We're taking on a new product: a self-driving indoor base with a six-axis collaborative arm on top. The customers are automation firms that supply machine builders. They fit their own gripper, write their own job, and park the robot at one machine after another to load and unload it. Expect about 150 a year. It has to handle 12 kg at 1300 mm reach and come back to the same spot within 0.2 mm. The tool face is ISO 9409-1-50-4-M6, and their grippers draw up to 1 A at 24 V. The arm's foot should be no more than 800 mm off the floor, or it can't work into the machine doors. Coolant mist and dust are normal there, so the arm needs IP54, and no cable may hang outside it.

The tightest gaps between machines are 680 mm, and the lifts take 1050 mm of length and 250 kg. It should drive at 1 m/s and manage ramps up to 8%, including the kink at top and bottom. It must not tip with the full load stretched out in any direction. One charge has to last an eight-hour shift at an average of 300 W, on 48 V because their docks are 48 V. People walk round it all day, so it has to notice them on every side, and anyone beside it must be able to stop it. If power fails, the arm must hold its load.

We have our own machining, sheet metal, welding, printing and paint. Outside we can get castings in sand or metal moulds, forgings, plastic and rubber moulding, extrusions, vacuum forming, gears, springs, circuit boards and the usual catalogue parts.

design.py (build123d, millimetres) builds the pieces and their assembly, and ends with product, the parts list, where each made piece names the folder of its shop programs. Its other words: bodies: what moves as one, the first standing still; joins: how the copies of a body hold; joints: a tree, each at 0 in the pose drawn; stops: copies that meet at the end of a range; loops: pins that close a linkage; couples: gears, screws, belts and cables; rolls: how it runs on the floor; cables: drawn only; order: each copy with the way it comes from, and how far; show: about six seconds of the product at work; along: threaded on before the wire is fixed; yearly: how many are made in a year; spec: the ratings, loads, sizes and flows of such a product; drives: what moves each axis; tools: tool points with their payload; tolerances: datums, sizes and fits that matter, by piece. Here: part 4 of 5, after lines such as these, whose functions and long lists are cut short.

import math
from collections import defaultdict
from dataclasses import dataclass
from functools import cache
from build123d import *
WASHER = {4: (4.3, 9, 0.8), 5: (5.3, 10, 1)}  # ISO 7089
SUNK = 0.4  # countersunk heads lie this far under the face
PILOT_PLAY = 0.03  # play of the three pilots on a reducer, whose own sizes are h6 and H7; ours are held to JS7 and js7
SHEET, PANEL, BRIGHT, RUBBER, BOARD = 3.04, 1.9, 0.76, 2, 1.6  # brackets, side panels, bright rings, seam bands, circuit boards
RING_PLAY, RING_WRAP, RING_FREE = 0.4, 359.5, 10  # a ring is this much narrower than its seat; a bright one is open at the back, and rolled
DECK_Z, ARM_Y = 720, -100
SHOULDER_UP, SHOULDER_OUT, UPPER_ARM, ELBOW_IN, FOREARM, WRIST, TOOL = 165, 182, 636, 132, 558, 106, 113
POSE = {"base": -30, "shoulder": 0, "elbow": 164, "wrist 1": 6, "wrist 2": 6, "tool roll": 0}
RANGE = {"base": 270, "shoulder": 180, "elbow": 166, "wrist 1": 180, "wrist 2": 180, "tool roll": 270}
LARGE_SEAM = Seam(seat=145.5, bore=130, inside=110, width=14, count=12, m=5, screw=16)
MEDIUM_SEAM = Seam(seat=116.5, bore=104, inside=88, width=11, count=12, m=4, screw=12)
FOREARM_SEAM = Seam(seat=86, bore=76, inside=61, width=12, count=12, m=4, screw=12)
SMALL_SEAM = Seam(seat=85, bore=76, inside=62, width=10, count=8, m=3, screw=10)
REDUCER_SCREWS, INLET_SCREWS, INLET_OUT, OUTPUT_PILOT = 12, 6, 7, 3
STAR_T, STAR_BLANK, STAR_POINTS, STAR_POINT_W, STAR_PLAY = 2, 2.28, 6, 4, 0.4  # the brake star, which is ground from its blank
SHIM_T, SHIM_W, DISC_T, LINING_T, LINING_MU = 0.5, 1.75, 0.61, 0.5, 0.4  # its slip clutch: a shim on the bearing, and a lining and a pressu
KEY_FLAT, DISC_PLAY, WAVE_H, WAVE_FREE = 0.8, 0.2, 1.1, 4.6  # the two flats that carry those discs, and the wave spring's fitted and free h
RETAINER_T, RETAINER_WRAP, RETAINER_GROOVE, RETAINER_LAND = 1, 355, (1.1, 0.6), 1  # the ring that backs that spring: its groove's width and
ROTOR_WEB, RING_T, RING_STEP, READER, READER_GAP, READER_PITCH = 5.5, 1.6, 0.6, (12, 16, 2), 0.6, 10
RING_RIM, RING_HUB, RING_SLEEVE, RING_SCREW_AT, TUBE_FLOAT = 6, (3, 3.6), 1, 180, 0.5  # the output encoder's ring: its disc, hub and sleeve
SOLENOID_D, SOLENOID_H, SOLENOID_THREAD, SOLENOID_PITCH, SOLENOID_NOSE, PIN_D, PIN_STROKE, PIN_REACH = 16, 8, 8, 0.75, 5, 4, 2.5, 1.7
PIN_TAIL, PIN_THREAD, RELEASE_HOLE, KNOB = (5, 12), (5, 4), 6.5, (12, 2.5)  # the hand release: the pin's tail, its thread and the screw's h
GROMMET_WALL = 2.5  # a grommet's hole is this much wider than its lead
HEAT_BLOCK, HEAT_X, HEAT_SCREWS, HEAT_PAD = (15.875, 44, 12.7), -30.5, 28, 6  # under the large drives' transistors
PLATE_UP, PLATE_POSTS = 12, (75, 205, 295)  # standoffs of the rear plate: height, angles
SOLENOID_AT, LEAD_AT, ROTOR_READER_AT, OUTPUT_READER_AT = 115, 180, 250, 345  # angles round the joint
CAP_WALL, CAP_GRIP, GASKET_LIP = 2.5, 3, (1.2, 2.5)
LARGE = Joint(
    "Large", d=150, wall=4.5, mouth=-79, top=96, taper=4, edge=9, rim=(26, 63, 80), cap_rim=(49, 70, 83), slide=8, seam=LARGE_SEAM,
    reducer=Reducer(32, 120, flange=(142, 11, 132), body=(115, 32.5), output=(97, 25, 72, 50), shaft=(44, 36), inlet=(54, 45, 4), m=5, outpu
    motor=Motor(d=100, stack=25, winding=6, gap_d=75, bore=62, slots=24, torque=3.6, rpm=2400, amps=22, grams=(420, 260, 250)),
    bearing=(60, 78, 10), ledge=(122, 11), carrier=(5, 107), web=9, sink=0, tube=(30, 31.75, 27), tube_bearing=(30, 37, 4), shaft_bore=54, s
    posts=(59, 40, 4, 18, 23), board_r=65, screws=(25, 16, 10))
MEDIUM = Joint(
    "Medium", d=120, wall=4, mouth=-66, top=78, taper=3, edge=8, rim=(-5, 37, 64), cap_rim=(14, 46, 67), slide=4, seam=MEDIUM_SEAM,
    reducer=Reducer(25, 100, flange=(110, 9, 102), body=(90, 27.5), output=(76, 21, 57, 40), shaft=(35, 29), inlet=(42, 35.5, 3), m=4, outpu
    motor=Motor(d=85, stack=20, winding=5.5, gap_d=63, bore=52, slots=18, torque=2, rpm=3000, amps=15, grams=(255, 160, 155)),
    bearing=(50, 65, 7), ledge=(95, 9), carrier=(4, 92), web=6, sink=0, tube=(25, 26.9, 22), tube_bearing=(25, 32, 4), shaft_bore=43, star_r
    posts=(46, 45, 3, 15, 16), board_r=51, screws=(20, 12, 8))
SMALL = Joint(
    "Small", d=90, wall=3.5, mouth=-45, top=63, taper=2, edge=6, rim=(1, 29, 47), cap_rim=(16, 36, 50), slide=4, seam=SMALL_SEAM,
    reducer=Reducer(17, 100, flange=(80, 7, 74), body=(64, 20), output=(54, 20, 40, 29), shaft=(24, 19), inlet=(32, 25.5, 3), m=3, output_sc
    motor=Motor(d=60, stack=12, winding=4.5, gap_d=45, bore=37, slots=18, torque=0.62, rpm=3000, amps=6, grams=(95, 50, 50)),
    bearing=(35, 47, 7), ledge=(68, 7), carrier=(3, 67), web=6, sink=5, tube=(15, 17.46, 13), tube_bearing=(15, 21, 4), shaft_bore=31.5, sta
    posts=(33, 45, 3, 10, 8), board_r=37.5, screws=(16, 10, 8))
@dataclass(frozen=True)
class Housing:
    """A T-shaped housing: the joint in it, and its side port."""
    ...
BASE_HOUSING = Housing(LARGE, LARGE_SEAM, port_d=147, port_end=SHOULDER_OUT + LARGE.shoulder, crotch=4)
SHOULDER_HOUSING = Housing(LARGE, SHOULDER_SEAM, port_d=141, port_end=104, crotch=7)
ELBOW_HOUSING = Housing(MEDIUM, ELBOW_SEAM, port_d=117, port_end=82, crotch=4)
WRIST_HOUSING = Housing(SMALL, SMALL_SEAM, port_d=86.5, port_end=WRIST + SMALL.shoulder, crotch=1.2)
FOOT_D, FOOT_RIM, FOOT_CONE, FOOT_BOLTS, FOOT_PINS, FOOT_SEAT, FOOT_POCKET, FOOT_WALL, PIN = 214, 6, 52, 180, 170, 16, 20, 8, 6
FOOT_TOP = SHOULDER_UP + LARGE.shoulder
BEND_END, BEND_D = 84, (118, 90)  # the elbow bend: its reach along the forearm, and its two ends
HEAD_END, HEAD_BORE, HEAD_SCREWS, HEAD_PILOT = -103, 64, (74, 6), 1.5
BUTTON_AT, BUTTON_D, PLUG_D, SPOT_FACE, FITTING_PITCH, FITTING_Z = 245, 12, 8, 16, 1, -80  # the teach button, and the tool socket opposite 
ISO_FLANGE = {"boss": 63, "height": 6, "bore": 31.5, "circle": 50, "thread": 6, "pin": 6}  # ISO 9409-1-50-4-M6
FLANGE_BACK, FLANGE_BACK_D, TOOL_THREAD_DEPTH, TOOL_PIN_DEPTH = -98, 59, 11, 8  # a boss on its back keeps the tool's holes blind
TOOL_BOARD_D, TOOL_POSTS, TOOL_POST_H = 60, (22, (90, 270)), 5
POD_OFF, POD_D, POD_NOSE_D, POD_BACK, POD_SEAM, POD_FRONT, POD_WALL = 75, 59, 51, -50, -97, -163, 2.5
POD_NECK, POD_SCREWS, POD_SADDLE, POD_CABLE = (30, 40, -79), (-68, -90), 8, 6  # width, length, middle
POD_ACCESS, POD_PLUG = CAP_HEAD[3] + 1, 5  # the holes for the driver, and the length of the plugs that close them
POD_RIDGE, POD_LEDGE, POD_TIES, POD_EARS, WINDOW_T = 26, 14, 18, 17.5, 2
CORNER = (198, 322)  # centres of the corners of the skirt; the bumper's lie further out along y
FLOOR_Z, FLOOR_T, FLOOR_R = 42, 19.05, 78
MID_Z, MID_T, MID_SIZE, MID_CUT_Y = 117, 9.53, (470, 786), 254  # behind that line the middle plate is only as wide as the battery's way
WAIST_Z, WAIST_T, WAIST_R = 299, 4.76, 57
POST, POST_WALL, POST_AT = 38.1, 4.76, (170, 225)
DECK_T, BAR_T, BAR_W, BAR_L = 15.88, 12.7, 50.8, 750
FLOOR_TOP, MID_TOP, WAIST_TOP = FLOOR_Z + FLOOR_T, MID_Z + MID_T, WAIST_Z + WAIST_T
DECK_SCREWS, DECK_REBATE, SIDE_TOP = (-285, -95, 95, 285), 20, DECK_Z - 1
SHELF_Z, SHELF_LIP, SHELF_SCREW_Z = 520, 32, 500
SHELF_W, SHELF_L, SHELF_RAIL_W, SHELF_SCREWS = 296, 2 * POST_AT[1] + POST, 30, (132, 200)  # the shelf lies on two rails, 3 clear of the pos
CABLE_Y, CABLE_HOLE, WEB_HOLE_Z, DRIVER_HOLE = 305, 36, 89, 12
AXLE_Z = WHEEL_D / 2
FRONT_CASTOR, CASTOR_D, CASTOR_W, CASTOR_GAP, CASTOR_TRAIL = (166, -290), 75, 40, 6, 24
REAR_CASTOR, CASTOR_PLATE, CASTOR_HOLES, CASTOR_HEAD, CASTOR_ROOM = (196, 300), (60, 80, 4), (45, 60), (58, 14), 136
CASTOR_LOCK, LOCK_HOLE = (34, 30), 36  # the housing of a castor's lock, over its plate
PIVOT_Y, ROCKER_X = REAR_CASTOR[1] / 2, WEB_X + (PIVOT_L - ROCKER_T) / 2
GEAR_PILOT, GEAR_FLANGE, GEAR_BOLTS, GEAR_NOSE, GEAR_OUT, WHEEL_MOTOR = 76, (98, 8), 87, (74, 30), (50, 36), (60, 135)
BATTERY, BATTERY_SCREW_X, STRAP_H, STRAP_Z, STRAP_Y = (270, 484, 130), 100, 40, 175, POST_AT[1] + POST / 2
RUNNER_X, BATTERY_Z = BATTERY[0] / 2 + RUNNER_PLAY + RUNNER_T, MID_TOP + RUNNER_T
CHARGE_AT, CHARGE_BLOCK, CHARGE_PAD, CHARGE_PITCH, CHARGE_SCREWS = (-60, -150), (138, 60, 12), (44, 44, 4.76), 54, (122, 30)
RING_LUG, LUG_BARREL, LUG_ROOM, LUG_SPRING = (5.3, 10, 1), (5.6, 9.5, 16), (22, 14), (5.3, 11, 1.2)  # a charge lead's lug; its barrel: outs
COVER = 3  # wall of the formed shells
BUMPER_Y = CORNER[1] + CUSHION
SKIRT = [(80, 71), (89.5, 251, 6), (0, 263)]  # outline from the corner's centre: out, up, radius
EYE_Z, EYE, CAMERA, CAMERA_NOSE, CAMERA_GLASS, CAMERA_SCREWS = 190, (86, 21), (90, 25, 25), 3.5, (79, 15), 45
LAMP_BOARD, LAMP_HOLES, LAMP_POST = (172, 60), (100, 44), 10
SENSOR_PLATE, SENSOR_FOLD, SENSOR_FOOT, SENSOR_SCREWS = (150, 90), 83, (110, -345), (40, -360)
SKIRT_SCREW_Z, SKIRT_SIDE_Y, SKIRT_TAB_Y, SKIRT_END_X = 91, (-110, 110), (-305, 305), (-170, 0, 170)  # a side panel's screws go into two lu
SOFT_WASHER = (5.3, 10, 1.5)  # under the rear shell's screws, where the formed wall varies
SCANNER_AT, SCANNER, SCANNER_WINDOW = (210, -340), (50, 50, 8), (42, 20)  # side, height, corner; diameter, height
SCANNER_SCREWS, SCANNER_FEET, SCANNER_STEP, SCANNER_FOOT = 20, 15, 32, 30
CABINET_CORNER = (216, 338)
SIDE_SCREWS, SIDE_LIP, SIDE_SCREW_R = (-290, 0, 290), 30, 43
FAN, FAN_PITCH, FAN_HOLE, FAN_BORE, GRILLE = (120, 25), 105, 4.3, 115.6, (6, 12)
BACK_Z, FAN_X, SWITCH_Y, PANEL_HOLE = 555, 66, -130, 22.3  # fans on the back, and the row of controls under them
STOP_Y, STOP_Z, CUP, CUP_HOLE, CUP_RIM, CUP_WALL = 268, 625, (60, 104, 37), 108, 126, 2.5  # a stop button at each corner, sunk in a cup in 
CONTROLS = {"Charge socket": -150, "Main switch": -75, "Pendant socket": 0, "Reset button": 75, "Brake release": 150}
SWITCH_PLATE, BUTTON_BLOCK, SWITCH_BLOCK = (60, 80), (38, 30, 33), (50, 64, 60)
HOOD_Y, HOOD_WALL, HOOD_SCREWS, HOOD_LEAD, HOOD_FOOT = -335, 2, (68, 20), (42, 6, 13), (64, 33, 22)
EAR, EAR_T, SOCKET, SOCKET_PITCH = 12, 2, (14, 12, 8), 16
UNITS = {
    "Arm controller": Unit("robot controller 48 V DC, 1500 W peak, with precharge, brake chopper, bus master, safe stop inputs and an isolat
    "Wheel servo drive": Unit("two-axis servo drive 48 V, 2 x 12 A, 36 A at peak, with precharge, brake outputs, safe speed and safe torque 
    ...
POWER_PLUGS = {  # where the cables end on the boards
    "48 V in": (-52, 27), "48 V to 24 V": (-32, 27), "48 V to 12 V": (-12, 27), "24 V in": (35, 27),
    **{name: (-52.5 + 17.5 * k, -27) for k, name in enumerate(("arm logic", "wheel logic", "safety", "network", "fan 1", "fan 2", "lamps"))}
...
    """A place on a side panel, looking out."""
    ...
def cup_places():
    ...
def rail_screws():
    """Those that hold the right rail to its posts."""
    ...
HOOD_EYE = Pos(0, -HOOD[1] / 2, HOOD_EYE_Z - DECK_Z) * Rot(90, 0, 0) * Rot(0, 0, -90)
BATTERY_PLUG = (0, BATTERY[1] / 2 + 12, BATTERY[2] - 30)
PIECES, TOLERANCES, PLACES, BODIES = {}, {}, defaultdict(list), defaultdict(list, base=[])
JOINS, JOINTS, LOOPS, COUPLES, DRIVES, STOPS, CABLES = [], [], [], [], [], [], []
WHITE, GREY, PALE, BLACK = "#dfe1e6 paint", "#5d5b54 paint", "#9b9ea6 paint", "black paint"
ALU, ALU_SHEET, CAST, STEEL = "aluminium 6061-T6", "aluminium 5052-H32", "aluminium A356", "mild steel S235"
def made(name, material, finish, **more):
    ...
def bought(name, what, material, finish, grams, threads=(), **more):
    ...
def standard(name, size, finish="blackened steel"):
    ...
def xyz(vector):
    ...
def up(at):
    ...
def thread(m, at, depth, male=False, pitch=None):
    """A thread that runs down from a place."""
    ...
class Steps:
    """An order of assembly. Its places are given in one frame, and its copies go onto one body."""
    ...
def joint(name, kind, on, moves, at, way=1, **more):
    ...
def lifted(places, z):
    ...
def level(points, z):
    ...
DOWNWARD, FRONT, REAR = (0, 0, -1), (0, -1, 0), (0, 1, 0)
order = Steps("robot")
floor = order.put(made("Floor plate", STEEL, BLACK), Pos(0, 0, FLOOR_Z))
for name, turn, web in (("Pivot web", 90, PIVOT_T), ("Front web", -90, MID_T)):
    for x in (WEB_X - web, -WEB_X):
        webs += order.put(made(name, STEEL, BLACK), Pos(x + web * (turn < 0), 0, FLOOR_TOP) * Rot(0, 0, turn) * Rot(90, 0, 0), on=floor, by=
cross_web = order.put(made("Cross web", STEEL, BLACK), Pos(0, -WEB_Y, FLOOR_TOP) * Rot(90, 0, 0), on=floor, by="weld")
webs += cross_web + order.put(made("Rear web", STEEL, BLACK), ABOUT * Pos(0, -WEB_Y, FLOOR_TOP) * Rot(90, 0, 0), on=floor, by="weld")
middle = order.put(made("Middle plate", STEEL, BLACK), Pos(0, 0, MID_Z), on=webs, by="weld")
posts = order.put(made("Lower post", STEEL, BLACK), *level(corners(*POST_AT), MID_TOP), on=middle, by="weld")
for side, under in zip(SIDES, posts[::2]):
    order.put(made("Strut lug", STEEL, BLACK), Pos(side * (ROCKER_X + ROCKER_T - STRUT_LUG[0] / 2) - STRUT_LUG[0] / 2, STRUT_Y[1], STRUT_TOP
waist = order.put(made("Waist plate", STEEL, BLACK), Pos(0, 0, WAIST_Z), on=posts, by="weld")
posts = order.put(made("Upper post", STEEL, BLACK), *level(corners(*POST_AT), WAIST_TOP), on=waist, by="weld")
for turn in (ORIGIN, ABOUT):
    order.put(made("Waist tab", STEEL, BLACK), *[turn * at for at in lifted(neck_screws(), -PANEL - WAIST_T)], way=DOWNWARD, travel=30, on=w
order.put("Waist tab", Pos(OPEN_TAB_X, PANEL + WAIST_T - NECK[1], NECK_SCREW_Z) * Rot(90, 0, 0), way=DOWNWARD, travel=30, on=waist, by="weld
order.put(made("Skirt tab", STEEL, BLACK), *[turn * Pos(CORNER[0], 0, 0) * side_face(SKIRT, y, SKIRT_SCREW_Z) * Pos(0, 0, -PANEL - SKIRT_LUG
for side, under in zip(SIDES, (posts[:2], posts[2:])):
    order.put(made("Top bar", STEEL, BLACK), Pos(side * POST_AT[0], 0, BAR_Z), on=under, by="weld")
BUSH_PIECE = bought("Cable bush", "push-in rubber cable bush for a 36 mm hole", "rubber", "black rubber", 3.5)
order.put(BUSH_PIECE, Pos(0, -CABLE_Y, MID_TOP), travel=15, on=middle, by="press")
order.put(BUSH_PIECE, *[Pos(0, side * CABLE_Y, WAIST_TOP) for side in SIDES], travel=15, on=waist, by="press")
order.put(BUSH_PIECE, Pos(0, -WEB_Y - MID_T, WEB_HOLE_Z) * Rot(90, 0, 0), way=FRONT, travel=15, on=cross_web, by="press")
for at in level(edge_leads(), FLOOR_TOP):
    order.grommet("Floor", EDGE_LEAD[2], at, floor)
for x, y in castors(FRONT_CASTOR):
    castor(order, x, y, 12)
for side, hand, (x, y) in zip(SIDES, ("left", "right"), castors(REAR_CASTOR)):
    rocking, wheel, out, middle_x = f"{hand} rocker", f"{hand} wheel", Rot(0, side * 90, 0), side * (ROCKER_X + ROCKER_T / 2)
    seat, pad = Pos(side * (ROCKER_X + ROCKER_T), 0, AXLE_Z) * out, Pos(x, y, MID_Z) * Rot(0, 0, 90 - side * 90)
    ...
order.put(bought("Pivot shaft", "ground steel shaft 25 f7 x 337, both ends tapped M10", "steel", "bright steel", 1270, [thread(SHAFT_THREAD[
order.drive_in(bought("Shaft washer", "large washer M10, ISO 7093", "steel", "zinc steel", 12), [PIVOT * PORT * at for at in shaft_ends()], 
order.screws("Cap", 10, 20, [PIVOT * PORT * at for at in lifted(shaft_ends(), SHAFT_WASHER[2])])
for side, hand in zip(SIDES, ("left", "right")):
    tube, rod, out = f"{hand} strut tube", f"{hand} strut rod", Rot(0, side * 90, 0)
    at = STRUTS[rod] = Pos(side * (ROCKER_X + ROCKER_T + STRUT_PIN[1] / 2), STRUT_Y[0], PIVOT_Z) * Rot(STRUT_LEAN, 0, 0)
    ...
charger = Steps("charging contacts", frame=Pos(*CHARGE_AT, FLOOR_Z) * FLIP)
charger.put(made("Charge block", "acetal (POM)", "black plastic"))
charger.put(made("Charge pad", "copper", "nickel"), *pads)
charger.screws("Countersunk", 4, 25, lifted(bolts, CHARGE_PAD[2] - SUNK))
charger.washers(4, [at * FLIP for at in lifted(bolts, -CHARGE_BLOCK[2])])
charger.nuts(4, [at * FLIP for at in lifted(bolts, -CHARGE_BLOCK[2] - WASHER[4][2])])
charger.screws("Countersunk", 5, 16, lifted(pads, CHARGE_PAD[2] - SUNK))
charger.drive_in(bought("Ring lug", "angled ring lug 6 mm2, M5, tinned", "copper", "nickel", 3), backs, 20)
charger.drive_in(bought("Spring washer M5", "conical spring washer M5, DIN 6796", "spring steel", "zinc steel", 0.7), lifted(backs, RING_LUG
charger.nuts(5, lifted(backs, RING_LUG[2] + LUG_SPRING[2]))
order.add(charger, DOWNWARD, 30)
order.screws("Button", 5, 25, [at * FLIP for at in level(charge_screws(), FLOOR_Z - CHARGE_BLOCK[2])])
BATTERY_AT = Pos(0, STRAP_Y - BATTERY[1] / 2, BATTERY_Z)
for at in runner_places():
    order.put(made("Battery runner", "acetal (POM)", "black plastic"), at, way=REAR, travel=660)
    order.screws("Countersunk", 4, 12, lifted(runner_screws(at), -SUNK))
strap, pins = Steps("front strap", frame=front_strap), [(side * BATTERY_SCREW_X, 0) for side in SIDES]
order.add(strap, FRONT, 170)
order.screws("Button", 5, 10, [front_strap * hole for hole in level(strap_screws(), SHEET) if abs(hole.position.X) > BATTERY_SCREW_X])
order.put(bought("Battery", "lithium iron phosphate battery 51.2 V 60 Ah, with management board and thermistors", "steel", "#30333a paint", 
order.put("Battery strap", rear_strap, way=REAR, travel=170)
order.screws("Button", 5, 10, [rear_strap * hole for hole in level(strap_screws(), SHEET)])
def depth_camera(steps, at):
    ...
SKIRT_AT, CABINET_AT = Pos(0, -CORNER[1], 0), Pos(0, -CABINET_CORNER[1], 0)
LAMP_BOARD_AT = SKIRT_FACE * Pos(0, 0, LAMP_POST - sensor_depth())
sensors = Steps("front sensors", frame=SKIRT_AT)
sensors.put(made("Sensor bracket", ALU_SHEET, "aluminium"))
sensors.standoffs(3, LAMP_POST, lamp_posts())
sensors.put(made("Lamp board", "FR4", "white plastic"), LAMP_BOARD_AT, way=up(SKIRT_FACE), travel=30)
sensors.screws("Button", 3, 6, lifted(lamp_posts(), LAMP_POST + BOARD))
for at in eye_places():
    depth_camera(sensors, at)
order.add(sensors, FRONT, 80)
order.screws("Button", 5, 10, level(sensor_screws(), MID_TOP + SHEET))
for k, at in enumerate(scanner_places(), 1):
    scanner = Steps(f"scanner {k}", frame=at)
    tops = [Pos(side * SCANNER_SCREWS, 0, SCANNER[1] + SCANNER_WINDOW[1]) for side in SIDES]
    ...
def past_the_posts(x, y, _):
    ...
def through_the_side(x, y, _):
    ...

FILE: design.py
def electric_units(steps, z, screw):
    for name, unit in UNITS.items():
        if unit.z == z:
            steps.put(bought(name, unit.bought, "aluminium", "#3c4048 paint", unit.grams), Pos(*unit.at, z), travel=100)
    steps.screws("Button", 4, screw, level(unit_screws(z), z + EAR_T), reach=140, way_out=past_the_posts)


order.standoffs(3, POWER_POST, level(power_posts(), WAIST_TOP))
order.put(made("Power board", "FR4", "green plastic"), Pos(*POWER_AT, WAIST_TOP + POWER_POST))
order.screws("Button", 3, 6, level(power_posts(), WAIST_TOP + POWER_POST + BOARD), reach=140, way_out=past_the_posts)
electric_units(order, WAIST_TOP, 6)
CLINCH_NUT = standard("Clinch nut M4", "CLINCH M4", "zinc steel")
for side, hand, turn in zip(SIDES, ("left", "right"), (ABOUT, ORIGIN)):
    rail = Steps(f"{hand} shelf rail", frame=turn)
    angle = rail.put(made("Shelf rail", ALU_SHEET, "aluminium"))
    rail.put(CLINCH_NUT, *[at * FLIP for at in level(corners(*SHELF_SCREWS)[2:], SHELF_Z - 2 * SHEET)], way=DOWNWARD, travel=10, on=angle, by="press")
    order.add(rail, path=[[-side * 10, 0, 0], [0, 520, 0]])
    order.screws("Button", 5, 10, [turn * at for at in rail_screws()])
shelf = Steps("shelf")
tray = shelf.put(made("Shelf", ALU_SHEET, "aluminium"))
shelf.put(CLINCH_NUT, *[at * FLIP for at in level(unit_screws(SHELF_Z), SHELF_Z - SHEET)], way=DOWNWARD, travel=10, on=tray, by="press")
electric_units(shelf, SHELF_Z, 8)
shelf.lead_grip(LARGE, Pos(0, ARM_Y, SHELF_Z) * Rot(0, 0, POSE["base"]), tray)
order.add(shelf, REAR, 520)
order.washers(4, level(corners(*SHELF_SCREWS), SHELF_Z))
order.screws("Button", 4, 12, level(corners(*SHELF_SCREWS), SHELF_Z + WASHER[4][2]))

DECK = Pos(0, 0, DECK_Z)
deck = order.put(made("Deck", ALU, "#c9cbd0 anodised aluminium"), DECK)
order.screws("Countersunk", 8, 25, lifted(deck_screws(), DECK_Z - SUNK))
order.put(BUSH_PIECE, Pos(0, ARM_Y, DECK_Z), travel=15, on=deck, by="press")
order.grommet("Deck", HOOD_LEAD[2] - GROMMET_WALL, Pos(HOOD_LEAD[0], HOOD_Y + HOOD_LEAD[1], DECK_Z), deck)


# ---------------------------------------------------------------- the arm
@dataclass(frozen=True)
class Module:
    """A joint in its place: the body that carries its housing, and the one on its output."""

    name: str
    housing: Housing
    housing_name: str
    frame: Location
    body: str
    output: str
    clocking: float  # of the output flange, which follows its neighbour's screws

    joint = property(lambda m: m.housing.joint)


QUARTER = Rot(0, -90, 0)
AT_BASE = Pos(0, ARM_Y, DECK_Z + SHOULDER_UP) * Rot(0, 0, POSE["base"])
AT_SHOULDER = AT_BASE * Pos(SHOULDER_OUT, 0, 0) * PORT * Rot(0, 0, 180 + POSE["shoulder"])
AT_ELBOW = AT_SHOULDER * Pos(UPPER_ARM, 0, 0) * ABOUT
AT_BEND = AT_ELBOW * Pos(0, 0, -ELBOW_IN) * Rot(0, 0, 180 - POSE["elbow"])
AT_WRIST_1 = AT_BEND * Pos(FOREARM, 0, 0) * Rot(0, 180, 0)
AT_WRIST_2 = AT_WRIST_1 * Pos(0, 0, -WRIST) * Rot(0, 0, 180 + POSE["wrist 1"]) * QUARTER
AT_WRIST_3 = AT_WRIST_2 * Pos(0, 0, -WRIST) * Rot(0, 0, 180 + POSE["wrist 2"]) * QUARTER
AT_TOOL = AT_WRIST_3 * Rot(0, 0, POSE["tool roll"])
MODULES = [
    Module("base", BASE_HOUSING, "Base housing", AT_BASE, "shoulder link", "base", -POSE["base"]),
    Module("shoulder", SHOULDER_HOUSING, "Shoulder housing", AT_SHOULDER, "upper arm", "shoulder link", -POSE["shoulder"]),
    Module("elbow", ELBOW_HOUSING, "Elbow housing", AT_ELBOW, "upper arm", "forearm", 180 - POSE["elbow"]),
    Module("wrist 1", WRIST_HOUSING, "Wrist housing", AT_WRIST_1, "forearm", "wrist link 1", POSE["wrist 1"]),
    Module("wrist 2", WRIST_HOUSING, "Wrist housing", AT_WRIST_2, "wrist link 1", "wrist link 2", POSE["wrist 2"]),
    Module("tool roll", WRIST_HOUSING, "Wrist housing", AT_WRIST_3, "wrist link 2", "tool", POSE["tool roll"]),
]
RATINGS = {"Large": (280, 450, 120), "Medium": (135, 204, 180), "Small": (43, 70, 180)}  # N m lasting (within the reducer's largest average, at 70% efficiency) and at peak, degrees a second


def ball_bearing(steps, name, size, z, turning, seat):
    """Its outer ring is bonded into its seat."""
    what, grams = f"sealed ball bearing {size[0]} x {size[1]} x {size[2]}", round(size[2] * (size[1] ** 2 - size[0] ** 2) / 420)
    races = steps.unit(*[(bought(f"{name} {race} ring", what, "bearing steel", "bright steel", grams), body, Pos(0, 0, z)) for race, body in (("outer", None), ("inner", turning))])
    JOINS.append([races[0], seat[0], "glue"])


def module_core(m, steps):
    """Reducer, motor, bearing and brake star, built on the bench."""
    j, unit, motor = m.joint, m.joint.reducer, m.joint.motor
    size, spinning, stack, clocked = j.name, f"{m.name} rotor", Pos(0, 0, j.stack_z), Rot(0, 0, m.clocking)
    gear = f"strain wave reducer, hollow unit {unit.size}, {unit.ratio} to 1, {unit.torque[0]} N m, bore {unit.shaft[1]}"
    kit = f"frameless torque motor {motor.d} x {motor.stack}, bore {motor.bore}, {motor.torque} N m, 48 V, {motor.amps} A"
    output_holes = [thread(unit.m, at * FLIP, 2 * unit.m) for at in output_screws(j, j.face)]
    inlet_holes = on_circle(unit.inlet[1] / 2, evenly(INLET_SCREWS), j.inlet_z)

    core = steps.group("core")
    gears = core.unit((bought(f"{size} reducer housing", gear, "alloy steel", "grey steel", unit.grams[0]), None, ORIGIN),
                      (bought(f"{size} reducer output", gear, "bearing steel", "bright steel", unit.grams[1], output_holes), m.output, clocked),
                      (bought(f"{size} reducer input", gear, "alloy steel", "bright steel", unit.grams[2], [thread(unit.inlet[2], at, 5.5) for at in inlet_holes]), spinning, ORIGIN))
    shaft = steps.group("rotor", spinning)
    journal = shaft.put(made(f"{size} rotor shaft", "steel C45", "blackened steel"))
    magnets = shaft.put(bought(f"{size} motor rotor", kit, "steel", "nickel steel", motor.grams[2]), stack, on=journal)
    core.add(shaft)
    core.screws("Cap", unit.inlet[2], 10, lifted(inlet_holes, ROTOR_WEB), spinning)
    can = steps.group("stator")
    seat = can.put(made(f"{size} motor carrier", ALU, "aluminium"))
    iron = can.unit((bought(f"{size} motor stator", kit, "electrical steel", "grey steel", motor.grams[0]), None, stack), (bought(f"{size} motor windings", kit, "copper", "copper", motor.grams[1]), None, stack), way=DOWNWARD)
    core.add(can)
    JOINS.append([iron[0], seat[0], "glue"])
    ball_bearing(core, f"{size} bearing", j.bearing, j.wall_z, spinning, seat)
    slipping, wave = f"{m.name} brake star", f"wave spring washer {j.bearing[0]} x {j.clutch[0]}, {WAVE_FREE} free, {j.clutch[1]} N at {WAVE_H} mm"
    disc = made(f"{size} pressure disc", "stainless spring steel 301", "stainless steel")
    lining = bought(f"{size} brake lining", f"ring of dry friction lining, {j.clutch[0]} across and {LINING_T} thick, friction {LINING_MU} on steel", "phenolic", "#6b5a44 plastic", round(brake_lining(j).volume * 0.0018, 1))
    core.put(bought(f"{size} clutch shim", f"shim ring for a shaft of {j.bearing[0]}, chosen from 0.2 to 0.8 thick", "spring steel", "bright steel", round(clutch_shim(j).volume * 0.0078, 1)), Pos(0, 0, j.back), body=spinning)
    core.put(disc, Pos(0, 0, j.back + SHIM_T), body=spinning)
    lined = core.group("star", slipping)
    star = lined.put(made(f"{size} brake star", "steel C45", "grey steel"), Pos(0, 0, j.star_z))
    lined.put(lining, Pos(0, 0, j.star_z - LINING_T), way=DOWNWARD, travel=10, on=star)
    rubbing = lined.put(lining, Pos(0, 0, j.star_z + STAR_T), travel=10, on=star)
    core.add(lined, travel=100)
    pressed = core.put(disc, Pos(0, 0, j.wave_z - DISC_T), body=spinning)
    core.put(bought(f"{size} wave spring", wave, "spring steel", "blackened steel", round(j.clutch[1] / 33, 1)), Pos(0, 0, j.wave_z), body=spinning)
    retainer = bought(f"{size} retaining ring", f"flat wire snap ring for a shaft of {j.bearing[0]}, {RETAINER_T} thick", "spring steel", "blackened steel", round(retaining_ring(j).volume * 0.0078, 1), flexible=True)
    core.put(retainer, Pos(0, 0, j.retainer_z), body=spinning, on=journal, by="snap")
    core.put(bought(f"{size} rotor encoder ring", f"magnetic encoder ring on a steel hub, {j.clutch[0]} across, 64 pole pairs", "steel", "#3a2f2a plastic", round(rotor_ring(j).volume * 0.007, 1)), Pos(0, 0, j.step_z), body=spinning, on=journal)

    housing_leads = MODULES.index(m) < 2
    joint(m.name, "hinge", *((m.output, m.body) if housing_leads else (m.body, m.output)), m.frame, -1 if m.name == "elbow" else 1, range=[way * RANGE[m.name] - POSE[m.name] for way in SIDES])
    joint(spinning, "hinge", m.body, spinning, m.frame)
    joint(slipping, "hinge", spinning, slipping, m.frame, holds_by=rubbing + pressed)
    COUPLES.append({"follows": spinning, "drive": m.name, "ratio": unit.ratio if housing_leads or m.name == "elbow" else -unit.ratio, "between": [gears[2], gears[1]], "unit": True})
    TOLERANCES[f"{size} rotor shaft"] = {"features": [{"at": [j.bearing[0] / 2, 0, j.wall_z + j.bearing[2] / 2], "size": "js6", "ra": 0.8}, {"at": [(unit.inlet[0] + PILOT_PLAY) / 2, 0, j.inlet_z - 2], "size": "JS7"},
                                                      {"at": [(j.bearing[0] - RETAINER_GROOVE[1]) / 2, 0, j.retainer_z + RETAINER_T], "place": 0.05}]}
    TOLERANCES[f"{size} motor carrier"] = {"features": [{"at": [(unit.body[0] + PILOT_PLAY) / 2, 0, j.ledge_z], "size": "JS7"}]}
    TOLERANCES[f"{size} output flange"] = {"features": [{"at": [flange_pilot(j) / 2, 0, j.face + 1], "size": "js7"}]}
    TOLERANCES[f"{size} cable tube"] = {"features": [{"at": [j.tube[0] / 2, 0, j.plate_top - j.tube_bearing[2] / 2], "size": "h6", "ra": 0.8}]}
    DRIVES.append({"joint": m.name, "by": [iron[0], magnets[0]], **dict(zip(("rated", "peak", "speed"), RATINGS[size])), "brake": True})
    return core


def module_plate(m, steps):
    """The rear plate with the tube's bearing, the brake's solenoid and the readers of both encoders."""
    j, pin = m.joint, f"{m.name} brake pin"
    what, at = "brake solenoid 48 V, 16 W to pull in and 2 W to hold, with sprung locking pin and tapped tail", Pos(polar(j.pin_r, SOLENOID_AT, j.plate_top))
    plate = steps.group("rear plate")
    disc = plate.put(made(f"{j.name} rear plate", ALU_SHEET, "aluminium"), Pos(0, 0, j.plate_z))
    ball_bearing(plate, f"{j.name} tube bearing", j.tube_bearing, j.plate_top - j.tube_bearing[2], m.output, disc)
    plate.grommet(j.name, j.lead, lead_hole(j, j.plate_top), disc)
    brake = plate.unit((bought("Brake solenoid", what, "steel", "zinc steel", 12, [thread(SOLENOID_THREAD, ORIGIN, SOLENOID_NOSE, male=True, pitch=SOLENOID_PITCH)]), None, at),
                       (bought("Brake pin", what, "hardened steel", "bright steel", 3, [thread(3, Pos(0, 0, PIN_TAIL[1]), PIN_THREAD[0])]), pin, at), travel=15)
    joint(pin, "slide", m.body, pin, m.frame * at, -1, range=[0, PIN_STROKE], holds_by=brake)
    for reader in reader_places(j):
        plate.put(bought("Encoder reader", "magnetic encoder read head, absolute, SPI, 3.3 V", "fr4", "black plastic", 1.5), reader, way=up(reader), travel=10)
        plate.screws("Cap", 2, 5, [reader * hole for hole in reader_holes()])
    post_r, _, post_m, board_up, _ = j.posts
    plate.standoffs(post_m, board_up, on_circle(post_r, j.post_angles, j.plate_top))
    if post_m > SHEET:  # the plate alone has too little thread
        plate.nuts(post_m, [at * FLIP for at in on_circle(post_r, j.post_angles, j.plate_z)])
    return plate


def module(m):
    j, size, clocked = m.joint, m.joint.name, Rot(0, 0, m.clocking)
    (post_r, _, post_m, _, cap_up), bolt = j.posts, j.reducer.m
    steps = Steps(f"{m.name} joint", m.body, m.frame)
    steps.put(made(m.housing_name, CAST, GREY))
    steps.add(module_core(m, steps), DOWNWARD)
    steps.screws("Cap", bolt, j.screws[0], [at * FLIP for at in on_circle(j.reducer.flange[2] / 2, evenly(REDUCER_SCREWS), j.seat - j.reducer.flange[1])])
    output = steps.group("output", m.output, m.frame * clocked)
    flange = output.put(made(f"{size} output flange", ALU, "aluminium"))
    output.put(made(f"{size} cable tube", ALU, "aluminium"), on=flange)
    output.put(made(f"{size} slide ring", "rubber NBR", "#1d1d1f rubber"), Pos(0, 0, j.shoulder), on=flange)
    steps.add(output, DOWNWARD)
    steps.screws("Cap", bolt, j.screws[1], [clocked * at * FLIP for at in output_screws(j, j.face - j.web)], m.output)
    steps.standoffs(3, PLATE_UP, on_circle(j.plate_r, PLATE_POSTS, j.back))
    steps.add(module_plate(m, steps))
    steps.screws("Cap", 3, 8, on_circle(j.plate_r, PLATE_POSTS, j.plate_top))
    what, hub = f"magnetic absolute encoder ring on a hub with a set screw, bore {j.tube[0]}", ring_screw(j, j.tube[0] / 2 + RING_HUB[0])
    steps.put(bought(f"{size} output encoder ring", what, "steel", "#3a2f2a plastic", round(output_ring(j).volume * 0.007, 1), [thread(2, hub, RING_HUB[0])]), Pos(0, 0, j.ring_z), body=m.output)
    steps.drive_in(standard("Set screw M2x3 with lock patch", "ISO4026 M2x3"), [Pos(0, 0, j.ring_z) * hub], 6, m.output)
    if j is LARGE:
        block = steps.put(made("Heat block", ALU, "aluminium"), Pos(0, 0, j.plate_top))
        steps.screws("Countersunk", 3, 16, heat_screws(j.plate_top + HEAT_BLOCK[2] - SUNK))
        steps.put(bought("Heat pad", "soft thermal gap pad 16 x 44 x 6, 6 W/mK, insulating, self-adhesive", "silicone", "#8d97a8 rubber", 13), Pos(HEAT_X, 0, j.plate_top + HEAT_BLOCK[2]), on=block)
    board = steps.put(made(f"{size} drive board", "FR4", "green plastic"), Pos(0, 0, j.board_z))
    steps.lead_grip(j, Pos(0, 0, j.board_z + BOARD), board)
    knob = bought(f"Thumb screw M3x{j.release}", f"knurled thumb screw M3 x {j.release}, low, DIN 653, with lock patch", "steel", "red paint", round(2.2 + 0.045 * j.release, 1), [thread(3, ORIGIN, j.release, male=True)])
    steps.drive_in(knob, on_circle(j.pin_r, [SOLENOID_AT], j.plate_top + PIN_TAIL[1] - PIN_THREAD[1] + j.release), j.release + 4, f"{m.name} brake pin")
    steps.standoffs(post_m, cap_up, on_circle(post_r, j.post_angles, j.board_z + BOARD))
    steps.put(made(f"{size} cap gasket", "rubber EPDM", "#c4c8cc rubber"))
    steps.put(made(f"{size} cap", "PC-ABS", GREY))
    steps.screws("Cap", post_m, j.screws[2], on_circle(post_r, j.post_angles, j.post_top + CAP_GRIP))
    return steps


def close_seam(steps, seam, at, end, body, cover):
    """The radial screws of a socket that ends at z = end of the place at, and the ring or band that hides them."""
    local = steps.frame.inverse() * at
    steps.screws("Countersunk", seam.m, seam.screw, [local * place for place in seam_places(seam, seam.seat / 2 - SUNK, end)], body)
    piece = made(cover, "stainless steel 304", "chrome", flexible=True) if "ring" in cover else made(cover, "rubber EPDM", "#1d1d1f rubber")
    steps.put(piece, local * Pos(0, 0, end - seam.width), body=body, in_place="opened")  # it waits, stretched, on the next barrel or tube, and is slid over the screws


def close_port(steps, m, cover):
    close_seam(steps, m.housing.seam, m.frame * PORT, m.housing.port_end, m.body, cover)


def port_way(m):
    return m.frame.x_axis.direction


base_joint, shoulder, elbow, wrist_1, wrist_2, wrist_3 = MODULES
FOOT = Pos(0, ARM_Y, DECK_Z)
order.put(standard("Dowel 6x20", "ISO2338 6x20", "bright steel"), *[FOOT * at for at in lifted(foot_pins(), -10)], travel=15, on=deck, by="press")
order.put(made("Foot", CAST, GREY), FOOT)
order.screws("Cap", 10, 30, [FOOT * at for at in on_circle(FOOT_BOLTS / 2, evenly(4, 45), FOOT_SEAT)])
order.add(module(base_joint), travel=40)
close_seam(order, LARGE_SEAM, FOOT, FOOT_TOP, "base", "Large bright ring")

upper = Steps("upper arm", "upper arm")
upper.put(made("Upper arm", CAST, GREY), AT_SHOULDER * PORT)
for m, cover in ((shoulder, "Shoulder band"), (elbow, "Elbow band")):
    upper.add(module(m), -port_way(m), 40)
    close_port(upper, m, cover)
order.add(upper, up(AT_SHOULDER), 40)
close_port(order, base_joint, "Large bright ring")

lower = Steps("forearm", "forearm")
lower.put(made("Forearm", CAST, GREY), AT_BEND * PORT)
lower.put(made("Elbow bend", CAST, PALE), AT_BEND, way=-AT_BEND.x_axis.direction, travel=40)
close_seam(lower, FOREARM_SEAM, AT_BEND * PORT, BEND_END, "forearm", "Forearm band")
lower.add(module(wrist_1), -port_way(wrist_1), 40)
close_port(lower, wrist_1, "Wrist band")
for m in (wrist_2, wrist_3):
    lower.add(module(m), -port_way(m), 30)
    close_port(lower, m, "Small bright ring")

TOOL_BOARD_Z = FLANGE_BACK + TOOL_POST_H
tool = Steps("tool head", "tool", AT_TOOL)
head = tool.put(made("Tool head", ALU, "#8f93a8 paint"))
for (d, seat), name, what, finish in zip(fittings(), ("Teach button", "Tool socket"), ("lit push button 12 mm, 24 V", "circular socket M8, 8 poles, 24 V 1.5 A"), ("#2fbf8f plastic", "nickel")):
    tool.drive_in(bought(name, what, "brass", finish, d, [thread(d, ORIGIN, 14, male=True, pitch=FITTING_PITCH)]), [seat], 20)
pod = tool.put(made("Pod back", "PA12", "#a9a8a2 paint"), POD, way=(-1, 0, 0), travel=30)

tool.screws("Cap", 3, 16, [radial(SMALL.r + POD_SADDLE, 180, z) for z in POD_SCREWS])
tool.put(bought("Pod plug", f"push-in EPDM blanking plug for a {POD_ACCESS} mm hole", "rubber", "#a9a8a2 rubber", 0.2), *pod_plugs(), way=(-1, 0, 0), travel=10, on=pod, by="press")
nose = tool.group("camera", frame=AT_TOOL * POD)
cone = nose.put(made("Pod nose", "PA12", "#a9a8a2 paint"))
lugs = [Pos(side * POD_EARS / 2, 0, 0) for side in SIDES]
nose.put(bought("Wrist camera", "5 megapixel block camera with lens and ring light, data and 12 V 3 W over one coaxial lead, MMCX", "aluminium", "#101012 plastic", 60, [thread(3, at, 6) for at in lugs]), Pos(0, 0, POD_SEAM - 3), way=DOWNWARD)
nose.screws("Button", 3, 8, lifted(lugs, POD_SEAM))
tool.add(nose, DOWNWARD, 30)
tool.tapping(2.9, 9.5, [POD * Pos(0, side * POD_TIES, POD_SEAM - 3) * FLIP for side in SIDES])
tool.put(made("Pod window", "acrylic", "#3d3f42 plastic"), POD * Pos(0, 0, POD_FRONT), way=DOWNWARD, travel=10, on=cone)
tool.put(made("Light ring", "acrylic", "#2aa8ff plastic"), Pos(0, 0, HEAD_END + RING_PLAY / 2), way=DOWNWARD, travel=70, on=head)  # bedded in clear silicone, which closes the ways for the light
face = tool.group("flange")
TOOL_FLANGE = face.put(made("Tool flange", ALU, "#8f93a8 anodised aluminium"))[0]
face.standoffs(3, TOOL_POST_H, on_circle(*TOOL_POSTS, FLANGE_BACK))
face.put(made("Tool board", "FR4", "green plastic"), Pos(0, 0, TOOL_BOARD_Z))
face.screws("Button", 3, 5, on_circle(*TOOL_POSTS, TOOL_BOARD_Z + BOARD))
tool.add(face, DOWNWARD, 70)
tool.screws("Countersunk", 3, 10, [at * Pos(0, 0, ISO_FLANGE["height"] - TOOL - HEAD_END + SUNK) * FLIP for at in head_screws()])
lower.add(tool, -up(AT_TOOL), 30)
close_seam(lower, SMALL_SEAM, AT_TOOL, SMALL.shoulder, "tool", "Small bright ring")
order.add(lower, -up(AT_ELBOW), 40)
close_seam(order, MEDIUM_SEAM, AT_BEND, BEND_TOP, "forearm", "Medium bright ring")

# ---------------------------------------------------------------- covers
HOOD_AT = Pos(0, HOOD_Y, DECK_Z)
eye = Steps("deck camera", frame=HOOD_AT)
eye.put(made("Hood bracket", ALU_SHEET, "aluminium"))
depth_camera(eye, HOOD_EYE)
order.add(eye, travel=30)
order.screws("Button", 4, 12, [HOOD_AT * at for at in lifted(hood_feet(), SHEET)])
order.put(made("Camera hood", "PA12", WHITE), HOOD_AT, path=[[0, -5, 0], [0, 0, 90]])
order.tapping(3.9, 25, [HOOD_AT * at * FLIP for at in lifted(hood_screws(), -DECK_T)])


def panel_switch(steps, at, names, what, finish, kind=None, wall=COVER + PANEL, **motion):
    """A 22 mm switch, or a socket, in which nothing moves."""
    body = f"{names[0].lower()} {len(PLACES[names[0]]) + 1}" if kind else None
    barrel = bought(names[0], what, "pa6", "yellow plastic", 14, [thread(22, ORIGIN, 13, male=True, pitch=1.5)])
    pair = steps.unit((barrel, None, at), (bought(names[1], what, "pa6", finish, 14), body, at), way=up(at), travel=60)
    steps.put(bought(names[2], what, "pa6", "grey plastic", 40, [thread(22, Pos(0, 0, -wall), 9, pitch=1.5)]), at, way=-up(at), travel=20)
    if kind:
        joint(body, kind, "base", body, steps.frame * at, -1, holds_by=pair, **motion)


for side, turn in zip(SIDES, (ORIGIN, ABOUT)):
    order.put(made("Waist cover", ALU_SHEET, WHITE), turn, way=(side, side, 0), travel=120)
    order.washers(5, [turn * at for at in neck_screws()])
    order.screws("Button", 5, 8, [turn * at for at in lifted(neck_screws(), WASHER[5][2])])

STOP_BUTTONS, STOP_SWITCH = [], "emergency stop mushroom switch for a 22 mm hole, latching, two break contacts"
for name, turn in (("Cabinet front", 270), ("Cabinet rear", 90)):
    cover = Steps(name.lower(), frame=Rot(0, 0, turn + 90) * CABINET_AT)
    skin = cover.put(made(name, "ABS", WHITE))
    for piece, lugs in (("Lower lug", lower_lugs(270)), ("Upper lug", upper_lugs(270))):  # bonded with methacrylate
        cover.put(made(piece, ALU_SHEET, "aluminium"), *[CABINET_AT.inverse() * at for at in lugs], way=REAR, travel=70, on=skin)
    cover.put(made("Stop plate", ALU_SHEET, "yellow paint"), END_STOP, way=up(END_STOP), travel=20, on=skin)
    at = END_STOP * Pos(0, 0, PANEL)
    panel_switch(cover, at, ("Stop button", "Stop button head", "End stop contacts"), STOP_SWITCH, "red plastic", "slide", range=[0, 5])
    STOP_BUTTONS.append(cover.frame * at)
    if name == "Cabinet rear":
        for k, at in enumerate(fan_places(), 1):
            what, inside, ears = "axial fan 120 x 120 x 25, 24 V 4 W, 135 m3/h", at * Pos(0, 0, -COVER), corners(FAN_PITCH / 2, FAN_PITCH / 2)
            cover.unit((bought("Fan frame", what, "pbt", "black plastic", 102), None, inside), (bought("Fan rotor", what, "pbt", "dark grey plastic", 70), f"fan {k}", inside), way=-up(at), travel=70)
            cover.drive_in(bought("Fan screw", "self-tapping fan screw 5 x 12", "steel", "zinc steel", 2, [thread(5, ORIGIN, 12, male=True, pitch=-2)]), [at * ear for ear in level(ears, 0)], 16)
            joint(f"fan {k}", "hinge", "base", f"fan {k}", cover.frame * at)
        cover.put(made("Switch plate", ALU_SHEET, "aluminium"), *lifted(map(control_place, CONTROLS), -COVER - PANEL), way=-up(BACK_FACE), travel=20, on=skin)
        panel_switch(cover, control_place("Main switch"), ("Main switch", "Main switch knob", "Main switch contacts"), "rotary battery isolator 22 mm, two poles, 63 A 80 V DC", "red plastic", "hinge", range=[0, 90])
        for button, colour in (("Brake release", "black"), ("Reset button", "blue")):
            panel_switch(cover, control_place(button), (button, f"{button} head", f"{button} contacts"), f"flush push button for a 22 mm hole, {colour}, spring return, one make contact", f"{colour} plastic", "slide", range=[0, 5])
        panel_switch(cover, control_place("Charge socket"), ("Charge socket", "Charge socket insert", "Charge socket terminals"), "finger-safe charging socket for a 22 mm hole, two poles and pilot, 10 A 60 V DC", "black plastic")
        panel_switch(cover, control_place("Pendant socket"), ("Pendant socket", "Pendant socket insert", "Pendant socket terminals"), "circular socket for a 22 mm hole, 12 poles, 24 V, with shorting contacts that a plug opens", "black plastic")
    order.add(cover, polar(1, turn), 120)
    order.screws("Button", 5, 8, lug_screws(lower_lugs(turn), SHEET), reach=45, way_out=through_the_side)
    order.screws("Button", 5, 12, lug_screws(upper_lugs(turn), SHEET), way_out=through_the_side)
for side, hand, turn in zip((1, -1), ("right", "left"), (ORIGIN, ABOUT)):
    cover = Steps(f"{hand} cabinet side", frame=turn * Pos(CABINET_CORNER[0], 0, 0))
    skin = cover.put(made("Cabinet side", ALU_SHEET, WHITE))
    for cup in cup_places():
        cover.put(made("Stop cup", "ABS", "yellow plastic"), cup, way=up(cup), travel=50, on=skin)
        at = cup * Pos(0, 0, -CUP[2])
        panel_switch(cover, at, ("Stop button", "Stop button head", "Stop button contacts"), STOP_SWITCH, "red plastic", "slide", CUP_WALL, range=[0, 5])
        STOP_BUTTONS.append(cover.frame * at)
    order.add(cover, (side, 0, 0), 110)
    order.screws("Button", 4, 12, lifted(rebate_screws(side), SIDE_TOP))
    order.screws("Button", 4, 8, [Pos(side * (CABINET_CORNER[0] + SIDE_SCREW_R), y, WAIST_Z - PANEL) * FLIP for y in SIDE_SCREWS])

cover = Steps("skirt front", frame=SKIRT_AT)
skin = cover.put(made("Skirt front", "ABS", WHITE))
cover.put(made("Skirt lug", STEEL, "zinc steel"), *[SKIRT_AT.inverse() * at for at in front_lugs()], way=REAR, travel=70, on=skin)
cover.put(made("Light bar", "acrylic", "#ffffff plastic"), *[at for _, at in lamp_places()], way=FRONT, travel=15, on=skin)
order.add(cover, FRONT, 120)
order.screws("Button", 5, 16, [at * FLIP for at in lug_screws(front_lugs(), -MID_T)], reach=MID_Z)
for at in skirt_lugs():
    order.put("Skirt lug", at, way=at.x_axis.direction, travel=40)
order.screws("Button", 5, 25, [at * FLIP for at in lug_screws(skirt_lugs(), -FLOOR_T)])
order.put(made("Skirt rear", "ABS", WHITE), ABOUT * SKIRT_AT, way=REAR, travel=120)
order.drive_in(bought("Rubber washer M5", "EPDM washer 5.3 x 10 x 1.5", "rubber", "black rubber", 0.1), [ABOUT * SKIRT_AT * at for at in skirt_rear_screws()], 10)
order.screws("Button", 5, 10, [ABOUT * SKIRT_AT * at for at in lifted(skirt_rear_screws(), SOFT_WASHER[2])])
for side, turn in zip((1, -1), (ORIGIN, ABOUT)):
    at = turn * Pos(CORNER[0], 0, 0)
    order.put(made("Skirt side", ALU_SHEET, WHITE), at, way=(side, 0, 0), travel=100)
    order.screws("Button", 5, 8, [at * side_face(SKIRT, y, SKIRT_SCREW_Z) for y in SKIRT_SIDE_Y + SKIRT_TAB_Y])

bars, cushions = [], {side: order.put(made("Bumper cushion", "foam", "#1d1d1f rubber"), Rot(0, 0, 90 + side * 90) * Pos(0, 0, FLOOR_Z), way=(0, side, 0), travel=60, on=floor) for side in SIDES}
for turn, (x, y) in zip(evenly(4), ((1, 1), (-1, 1), (-1, -1), (1, -1))):  # the bumper is bonded to the floor plate's sides, and to the cushions
    name, reach, seat = ("Bumper end", BUMPER_Y, cushions[y]) if turn % 180 else ("Bumper side", CORNER[0], floor)
    bars += order.put(made(name, "rubber EPDM", "#343538 rubber"), Rot(0, 0, turn) * Pos(reach, 0, 0), way=polar(1, turn), travel=20, on=seat)
    order.put(made("Bumper corner", "rubber EPDM", "#343538 rubber"), Pos(x * CORNER[0], y * BUMPER_Y, 0) * Rot(0, 0, turn), way=(x, y, 0), travel=20, on=cushions[y])
for turn, bar in ((ORIGIN, bars[3]), (ABOUT, bars[1])):
    order.put(bought("Safety edge", "pressure-sensitive switching strip 5 x 18 x 1400, 24 V, with an 8k2 end resistor", "tpe", "black rubber", 120), turn, way=DOWNWARD, travel=30, on=[bar])


# ================================================================ cables
def cable(d, finish, *corners):
    """A cable along straight runs with round bends; each corner is a body and a point."""
    points = [Vector(point) for _, point in corners]
    runs = [b - a for a, b in zip(points, points[1:])]
    wanted = [0, *(3.5 * d * math.tan(math.radians(a.get_angle(b) / 2)) for a, b in zip(runs, runs[1:])), 0]
    share = [min(1, 0.98 * run.length / (wanted[k] + wanted[k + 1] + 1e-6)) for k, run in enumerate(runs)]
    through = [[corners[0][0], xyz(points[0]), xyz(runs[0].normalized())]]
    for k, (body, _) in enumerate(corners[1:-1]):
        a, b = runs[k].normalized(), runs[k + 1].normalized()
        back = wanted[k + 1] * min(share[k], share[k + 1])
        ends = ((points[k + 1] - a * back, a), (points[k + 1] + b * back, b)) if back > 0.3 else ((points[k + 1], a),)
        through += [[body, xyz(point), xyz(way)] for point, way in ends if (point - Vector(through[-1][1])).length > 0.5]
    if (points[-1] - Vector(through[-1][1])).length < 0.5:
        through.pop()
    CABLES.append({"d": d, "finish": finish, "through": [*through, [corners[-1][0], xyz(points[-1]), xyz(runs[-1].normalized())]]})


def at_point(frame, *point):
    return (frame * Pos(*point)).position


# ---------------------------------------------------------------- through the arm: plus, minus and the bus cable, with the logic and brake supplies, from board to board
# Bus and camera lead end in plugs that pass every tube and hole. The camera's coaxial lead is coupled under each cap by a pair of MMCX plugs, 4.5 across, which are left out
SERVICES = {"plus": ("red plastic", (-1, 1), 1.5), "minus": ("black plastic", (-1, -1), 0.5), "bus": ("violet plastic", (1, -1), -1.5), "camera": ("blue plastic", (1, 1), -0.5)}  # colour, place in the tube, lane in the notch


def plug(j, service, side):
    """Where a cable ends on a drive board: the one from the tube, or the one from the notch. The lugs of two cores lie under one screw."""
    name = f"bus {side}" if service == "bus" else "wrists" if (j, service, side) == (MEDIUM, "plus", "tube") else service
    return Vector(*PLUGS[j.name][name], j.board_z + BOARD)


def crest(j):
    return min(j.board_z + BOARD + 16, j.top - CAP_WALL - 2)


def through_tube(m, service):
    """From before the output flange to the crest over the board."""
    j = m.joint
    u, v = core_places(j)[corners(1, 1).index(SERVICES[service][1])]
    return [(m.output, at_point(m.frame, u, v, j.face - j.web)), (m.body, at_point(m.frame, u, v, crest(j)))]


def through_notch(m, service):
    """From the crest down past the motor, and into the port."""
    j = m.joint
    x, y = j.carrier[1] / 2 + 2.7, SERVICES[service][2] * cable_notch(j) / 4.4
    return [(m.body, at_point(m.frame, x, y, crest(j))), (m.body, at_point(m.frame, x, y, 0))]


def onto_board(m, service, side):
    """The bus drops into its socket; a core runs level into its lug."""
    j, end = m.joint, plug(m.joint, service, side)
    points = [Vector(end.X, end.Y, crest(j)), end]
    if service != "bus":
        lug, way = end + Vector(0, 0, TERMINAL_H), Vector(j.notch_x * (side == "notch") - end.X, -end.Y).normalized()
        points = [lug + way * LUG_L, lug]
    return [(m.body, at_point(m.frame, *point)) for point in points]


def socket(name, k):
    unit = UNITS[name]
    return Vector(*unit.at, unit.z) + Vector(unit.socket(k))


def on_base(*points):
    return [("base", Vector(point)) for point in points]


def above(point, z):
    return Vector(point[0], point[1], z) if isinstance(point, tuple) else Vector(point.X, point.Y, z)


LOW_RUN, HIGH_RUN = SHELF_Z - SHELF_LIP - 12, SHELF_Z + 120  # the looms under and over the shelf
for k, (service, (colour, (u, v), lane)) in enumerate(SERVICES.items()):
    rising, start = through_tube(base_joint, service), socket("Arm controller", 1 + k)
    bend = [("forearm", at_point(AT_BEND, 4 * u, 4 * v, 0))]
    reaches = [
        (on_base(start, above(start, LOW_RUN), above(rising[0][1], LOW_RUN)) + rising, base_joint, "tube"),
        (through_notch(base_joint, service) + through_tube(shoulder, service), shoulder, "tube"),
        (through_notch(shoulder, service) + through_notch(elbow, service)[::-1], elbow, "notch"),
        (through_tube(elbow, service)[::-1] + bend + through_notch(wrist_1, service)[::-1], wrist_1, "notch"),
        (through_tube(wrist_1, service)[::-1] + through_notch(wrist_2, service)[::-1], wrist_2, "notch"),
        (through_tube(wrist_2, service)[::-1] + through_notch(wrist_3, service)[::-1], wrist_3, "notch"),
    ]
    last = through_tube(wrist_3, service)[::-1]
    if service == "camera":
        pod = [("tool", at_point(AT_TOOL, *point)) for point in ((2, 0, POD_NECK[2]), (-POD_OFF, 0, POD_NECK[2]), (-POD_OFF, 0, POD_SEAM - 3))]
        cable(3, colour, *[corner for run, _, _ in reaches for corner in run], *last, *pod)
        continue
    leaving = []
    for run, m, side in reaches:
        cable(gauge(m.joint, power=service != "bus"), colour, *leaving, *run, *onto_board(m, service, side))
        leaving = onto_board(m, service, "notch" if side == "tube" else "tube")[::-1]
    if service == "bus":  # it alone goes on to the tool board
        cable(3, colour, *leaving, *last, *[("tool", at_point(AT_TOOL, *TOOL_PLUGS[service], z)) for z in (SMALL.face - 25, TOOL_BOARD_Z + BOARD)])
for (_, seat), name in zip(fittings(), ("button", "socket")):
    for side, colour in zip(SIDES, ("black plastic", "grey plastic")):  # the return, and the live cores
        start, end = at_point(seat, 0, 0, -14), Vector(*TOOL_PLUGS[name], TOOL_BOARD_Z + BOARD)
        cable(1.6, colour, *[("tool", at_point(AT_TOOL, *point + seat.y_axis.direction * side)) for point in (start, Vector(end.X, end.Y, FITTING_Z), end)])


def motor_leads(j):
    """The three phases rise through their grommet, pass round the board's edge, and enter their terminal block from the side."""
    (d, pitch, mouth), (x, _), entry = MOTOR_LEADS[j.name], PLUGS[j.name]["motor"], j.board_z + BOARD + 4
    for k in (-1, 0, 1):
        start, y, under = lead_hole(j, 0).position + polar(0.6 * d, 180 - 120 * k), k * pitch, (j.plate_top + j.board_z) / 2
        edge = -math.sqrt((j.board_r + d / 2 + 0.5) ** 2 - y * y)
        yield d, [above(start, j.stack_z + j.motor.stack + j.motor.winding), above(start, under), (edge, y, under), (edge, y, entry), (x - mouth, y, entry)]


def signal_leads(j):
    """Those of the brake and of both encoders run out to the rim and round the board's edge; no plug has to pass a hole."""
    rotor_r, output_r = ((reader * Pos(READER[0], 0, 0)).position for reader in reader_places(j))
    starts = {"brake": polar(j.pin_r + SOLENOID_D / 2, SOLENOID_AT, j.plate_top + 3), "rotor encoder": above(rotor_r, j.plate_z - READER[2] / 2), "output encoder": above(output_r, j.plate_top + READER[2] / 2)}
    for name, start in starts.items():
        rim, end, top = above(start, 0).normalized() * (j.board_r + 0.9), PLUGS[j.name][name], j.board_z + BOARD
        yield 1, [start, above(rim, start.Z), above(rim, top + PLUG_H), above(end, top + PLUG_H), above(end, top)]


for m in MODULES:
    for d, points in (*motor_leads(m.joint), *signal_leads(m.joint)):
        cable(d, "grey plastic", *[(m.body, at_point(m.frame, *point)) for point in points])


# ---------------------------------------------------------------- in the base
def terminal(name):
    return Vector(*POWER_AT, WAIST_TOP + POWER_POST + BOARD) + Vector(*POWER_PLUGS[name])


def rise(point):
    """From a socket up into the loom over it."""
    return [point, above(point, HIGH_RUN if point.Z > SHELF_Z else LOW_RUN)]


def link(d, start, end, lane=0, finish="black rubber"):
    """Between two ends, each a socket or a list of points; from one loom to the other it passes round the shelf's edge."""
    start, end = (rise(way) if isinstance(way, Vector) else [Vector(point) for point in way] for way in (start, end))
    edge = (lane, math.copysign(POST_AT[1] + POST, start[-1].Y + end[-1].Y + 200))
    passing = [above(edge, way[-1].Z) for way in (start, end)] if (start[-1].Z > SHELF_Z) != (end[-1].Z > SHELF_Z) else []
    cable(d, finish, *on_base(*start, *passing, *end[::-1]))


def riser(x, y, z):
    """From the height z up through the waist plate's bush."""
    return [(x, y, z), (x, y, LOW_RUN)]


def behind(at, block, x=0, reach=30):
    """From the back of a switch in the cabinet's rear shell."""
    return [at_point(ABOUT * CABINET_AT * at, x, 0, -14 - block[2] - depth) for depth in (0, reach)]


battery_plug = at_point(BATTERY_AT, *BATTERY_PLUG)
link(14, [battery_plug, *riser(0, CABLE_Y, battery_plug.Z)], socket("Main fuse", 0))
link(3, [battery_plug + Vector(24, y, 0) for y in (0, 15)] + riser(9, CABLE_Y - 9, battery_plug.Z), socket("Navigation computer", 4), lane=40)
for x, end in ((-15, socket("Main fuse", 1)), (15, socket("Branch fuses", 0))):
    start = behind(control_place("Main switch"), SWITCH_BLOCK, x)
    link(14, start, [end, above(end, start[-1].Z)])
for k, (d, end) in enumerate(((10, socket("Arm contactor", 0)), (10, socket("Wheel contactor", 0)), (7, terminal("48 V in")), (5, socket("Arm controller", 7))), 1):
    link(d, socket("Branch fuses", k), end)
link(10, socket("Charge contactor", 1), socket("Main fuse", 2))
link(10, socket("Arm contactor", 1), socket("Second arm contactor", 0))
link(10, socket("Second arm contactor", 1), socket("Arm controller", 0))
link(4, socket("Arm controller", 9), socket("Brake relay", 0))  # the logic output, and back from the relay to the bus cable's brake core
link(4, socket("Brake relay", 1), socket("Arm controller", 10))
for d, name, end in ((4, "Brake release", ("Wheel servo drive", 4)), (4, "Reset button", ("Safety controller", 12)), (6, "Pendant socket", ("Safety controller", 19)), (7, "Charge socket", ("Main fuse", 3))):
    start = behind(control_place(name), BUTTON_BLOCK)
    inward = above((start[-1].X / 2, start[-1].Y), LOW_RUN)
    link(d, [*start, inward], socket(*end), lane=inward.X)
link(10, socket("Wheel contactor", 1), socket("Wheel servo drive", 0))
for k, (name, end) in enumerate((("48 V to 24 V", ("Converter 24 V", 0)), ("48 V to 12 V", ("Converter 12 V", 0)), ("24 V in", ("Converter 24 V", 1)), ("arm logic", ("Arm controller", 5)),
                                 ("wheel logic", ("Wheel servo drive", 1)), ("safety", ("Safety controller", 0)), ("network", ("Network switch", 0)))):
    link(5, terminal(name), socket(*end), lane=8 * k + 20)
for k, (start, end) in enumerate(((("Converter 12 V", 1), ("Navigation computer", 6)), (("Safety controller", 1), ("Arm contactor", 2)), (("Safety controller", 2), ("Wheel contactor", 2)),
                                  (("Navigation computer", 0), ("Wheel servo drive", 5)), (("Navigation computer", 5), ("Network switch", 1)), (("Network switch", 2), ("Arm controller", 6)),
                                  (("Network switch", 5), ("Safety controller", 3)), (("Safety controller", 8), ("Charge contactor", 2)))):
    link(5, socket(*start), socket(*end), lane=90 - 25 * k)

for k, end in ((9, ("Second arm contactor", 2)), (10, ("Wheel servo drive", 6)), (11, ("Arm controller", 8)), (15, ("Sounder", 0)), (18, ("Brake relay", 2))):
    link(5, socket("Safety controller", k), socket(*end), lane=-8 * k + 25)
for k, at in zip((21, 20, 4, 5, 16, 17), STOP_BUTTONS):
    start = [at_point(at, 0, 0, -14 - BUTTON_BLOCK[2] - reach) for reach in (0, 70)]
    link(4, [*start, above((start[-1].X / 2, start[-1].Y * 0.8), HIGH_RUN)], socket("Safety controller", k))
for k, at in enumerate(scanner_places()):
    for side, end in zip(SIDES, (("Safety controller", 6 + k), ("Network switch", 3 + k))):  # supply and field outputs; scan data
        start = at_point(at, side * 8, -SCANNER_FEET - 4, SCANNER[1] + SCANNER_WINDOW[1])
        link(5, [start, above(start, HIGH_RUN + 20), above((start.X * 0.3, start.Y * 0.8), HIGH_RUN + 20)], socket(*end))
for k, at in enumerate(fan_places(), 1):
    link(3, [at_point(ABOUT * CABINET_AT * at, 0, -y, -COVER - FAN[1] / 2) for y in (FAN[0] / 2, BACK_Z - LOW_RUN)], terminal(f"fan {k}"))
for k, (side, at) in enumerate(zip(SIDES, eye_places())):
    start = [at_point(SKIRT_AT * at, 0, CAMERA[0] / 2 - 6, -CAMERA[2] - reach) for reach in (0, 30)]
    link(4, [*start, *riser(side * 9, -CABLE_Y - 4, start[-1].Z)], socket("Navigation computer", 1 + k), lane=side * 20)
start = at_point(HOOD_AT * HOOD_EYE, 0, HOOD_LEAD[0], -CAMERA[2])
link(4, [start, *[(HOOD_LEAD[0], HOOD_Y + HOOD_LEAD[1], z) for z in (start.Z, HIGH_RUN)]], socket("Navigation computer", 3))
start = [at_point(SKIRT_AT * LAMP_BOARD_AT, 0, y, BOARD + 1.6) for y in (LAMP_BOARD[1] / 2 - 6, SENSOR_PLATE[1] / 2 + 7)]
link(3, [*start, *riser(0, -CABLE_Y - 10, start[-1].Z)], terminal("lamps"))
for side in SIDES:
    x, y = CHARGE_AT[0] + side * (CHARGE_PITCH / 2 - LUG_BARREL[1]), CHARGE_AT[1]
    run = [(x, y, FLOOR_Z - CHARGE_BLOCK[2] + LUG_BARREL[2]), (x, y, WEB_HOLE_Z + 6), (side * 4, y - 25, WEB_HOLE_Z + 6), *riser(side * 4, -CABLE_Y + 10, WEB_HOLE_Z + 6)]
    link(5, run, socket("Charge contactor", 0) + Vector(side * 3, 0, 0), finish="red plastic" if side > 0 else "black plastic")
for k, (side, hand) in enumerate(zip(SIDES, ("left", "right"))):
    x, end = side * (ROCKER_X - WHEEL_MOTOR[1] + 20), socket("Wheel servo drive", 2 + k)
    cable(8, "orange plastic", *[(f"{hand} rocker", Vector(x, y, AXLE_Z)) for y in (-WHEEL_MOTOR[0] / 2, -60)],
          *on_base((side * 4.5, -130, WEB_HOLE_Z - 6), *riser(side * 4.5, -CABLE_Y + 2, WEB_HOLE_Z - 6), *rise(end)[::-1]))
WAIST_RUN = (BATTERY_Z + BATTERY[2] + WAIST_Z) / 2  # over the battery's way
for k, ((x, y), body) in enumerate(zip(castors(FRONT_CASTOR) + castors(REAR_CASTOR), ("base", "base", "left rocker", "right rocker"))):
    side, bush = math.copysign(1, x), math.copysign(CABLE_Y - 5, y)
    cable(3, "black rubber", *[(body, Vector(x, y, MID_Z + CASTOR_LOCK[1] + z)) for z in (0, 30)],
          *on_base((side * (BATTERY[0] / 2 + 5), y, WAIST_RUN), *riser(side * 12, bush, WAIST_RUN), *rise(socket("Wheel servo drive", 7 + k))[::-1]))
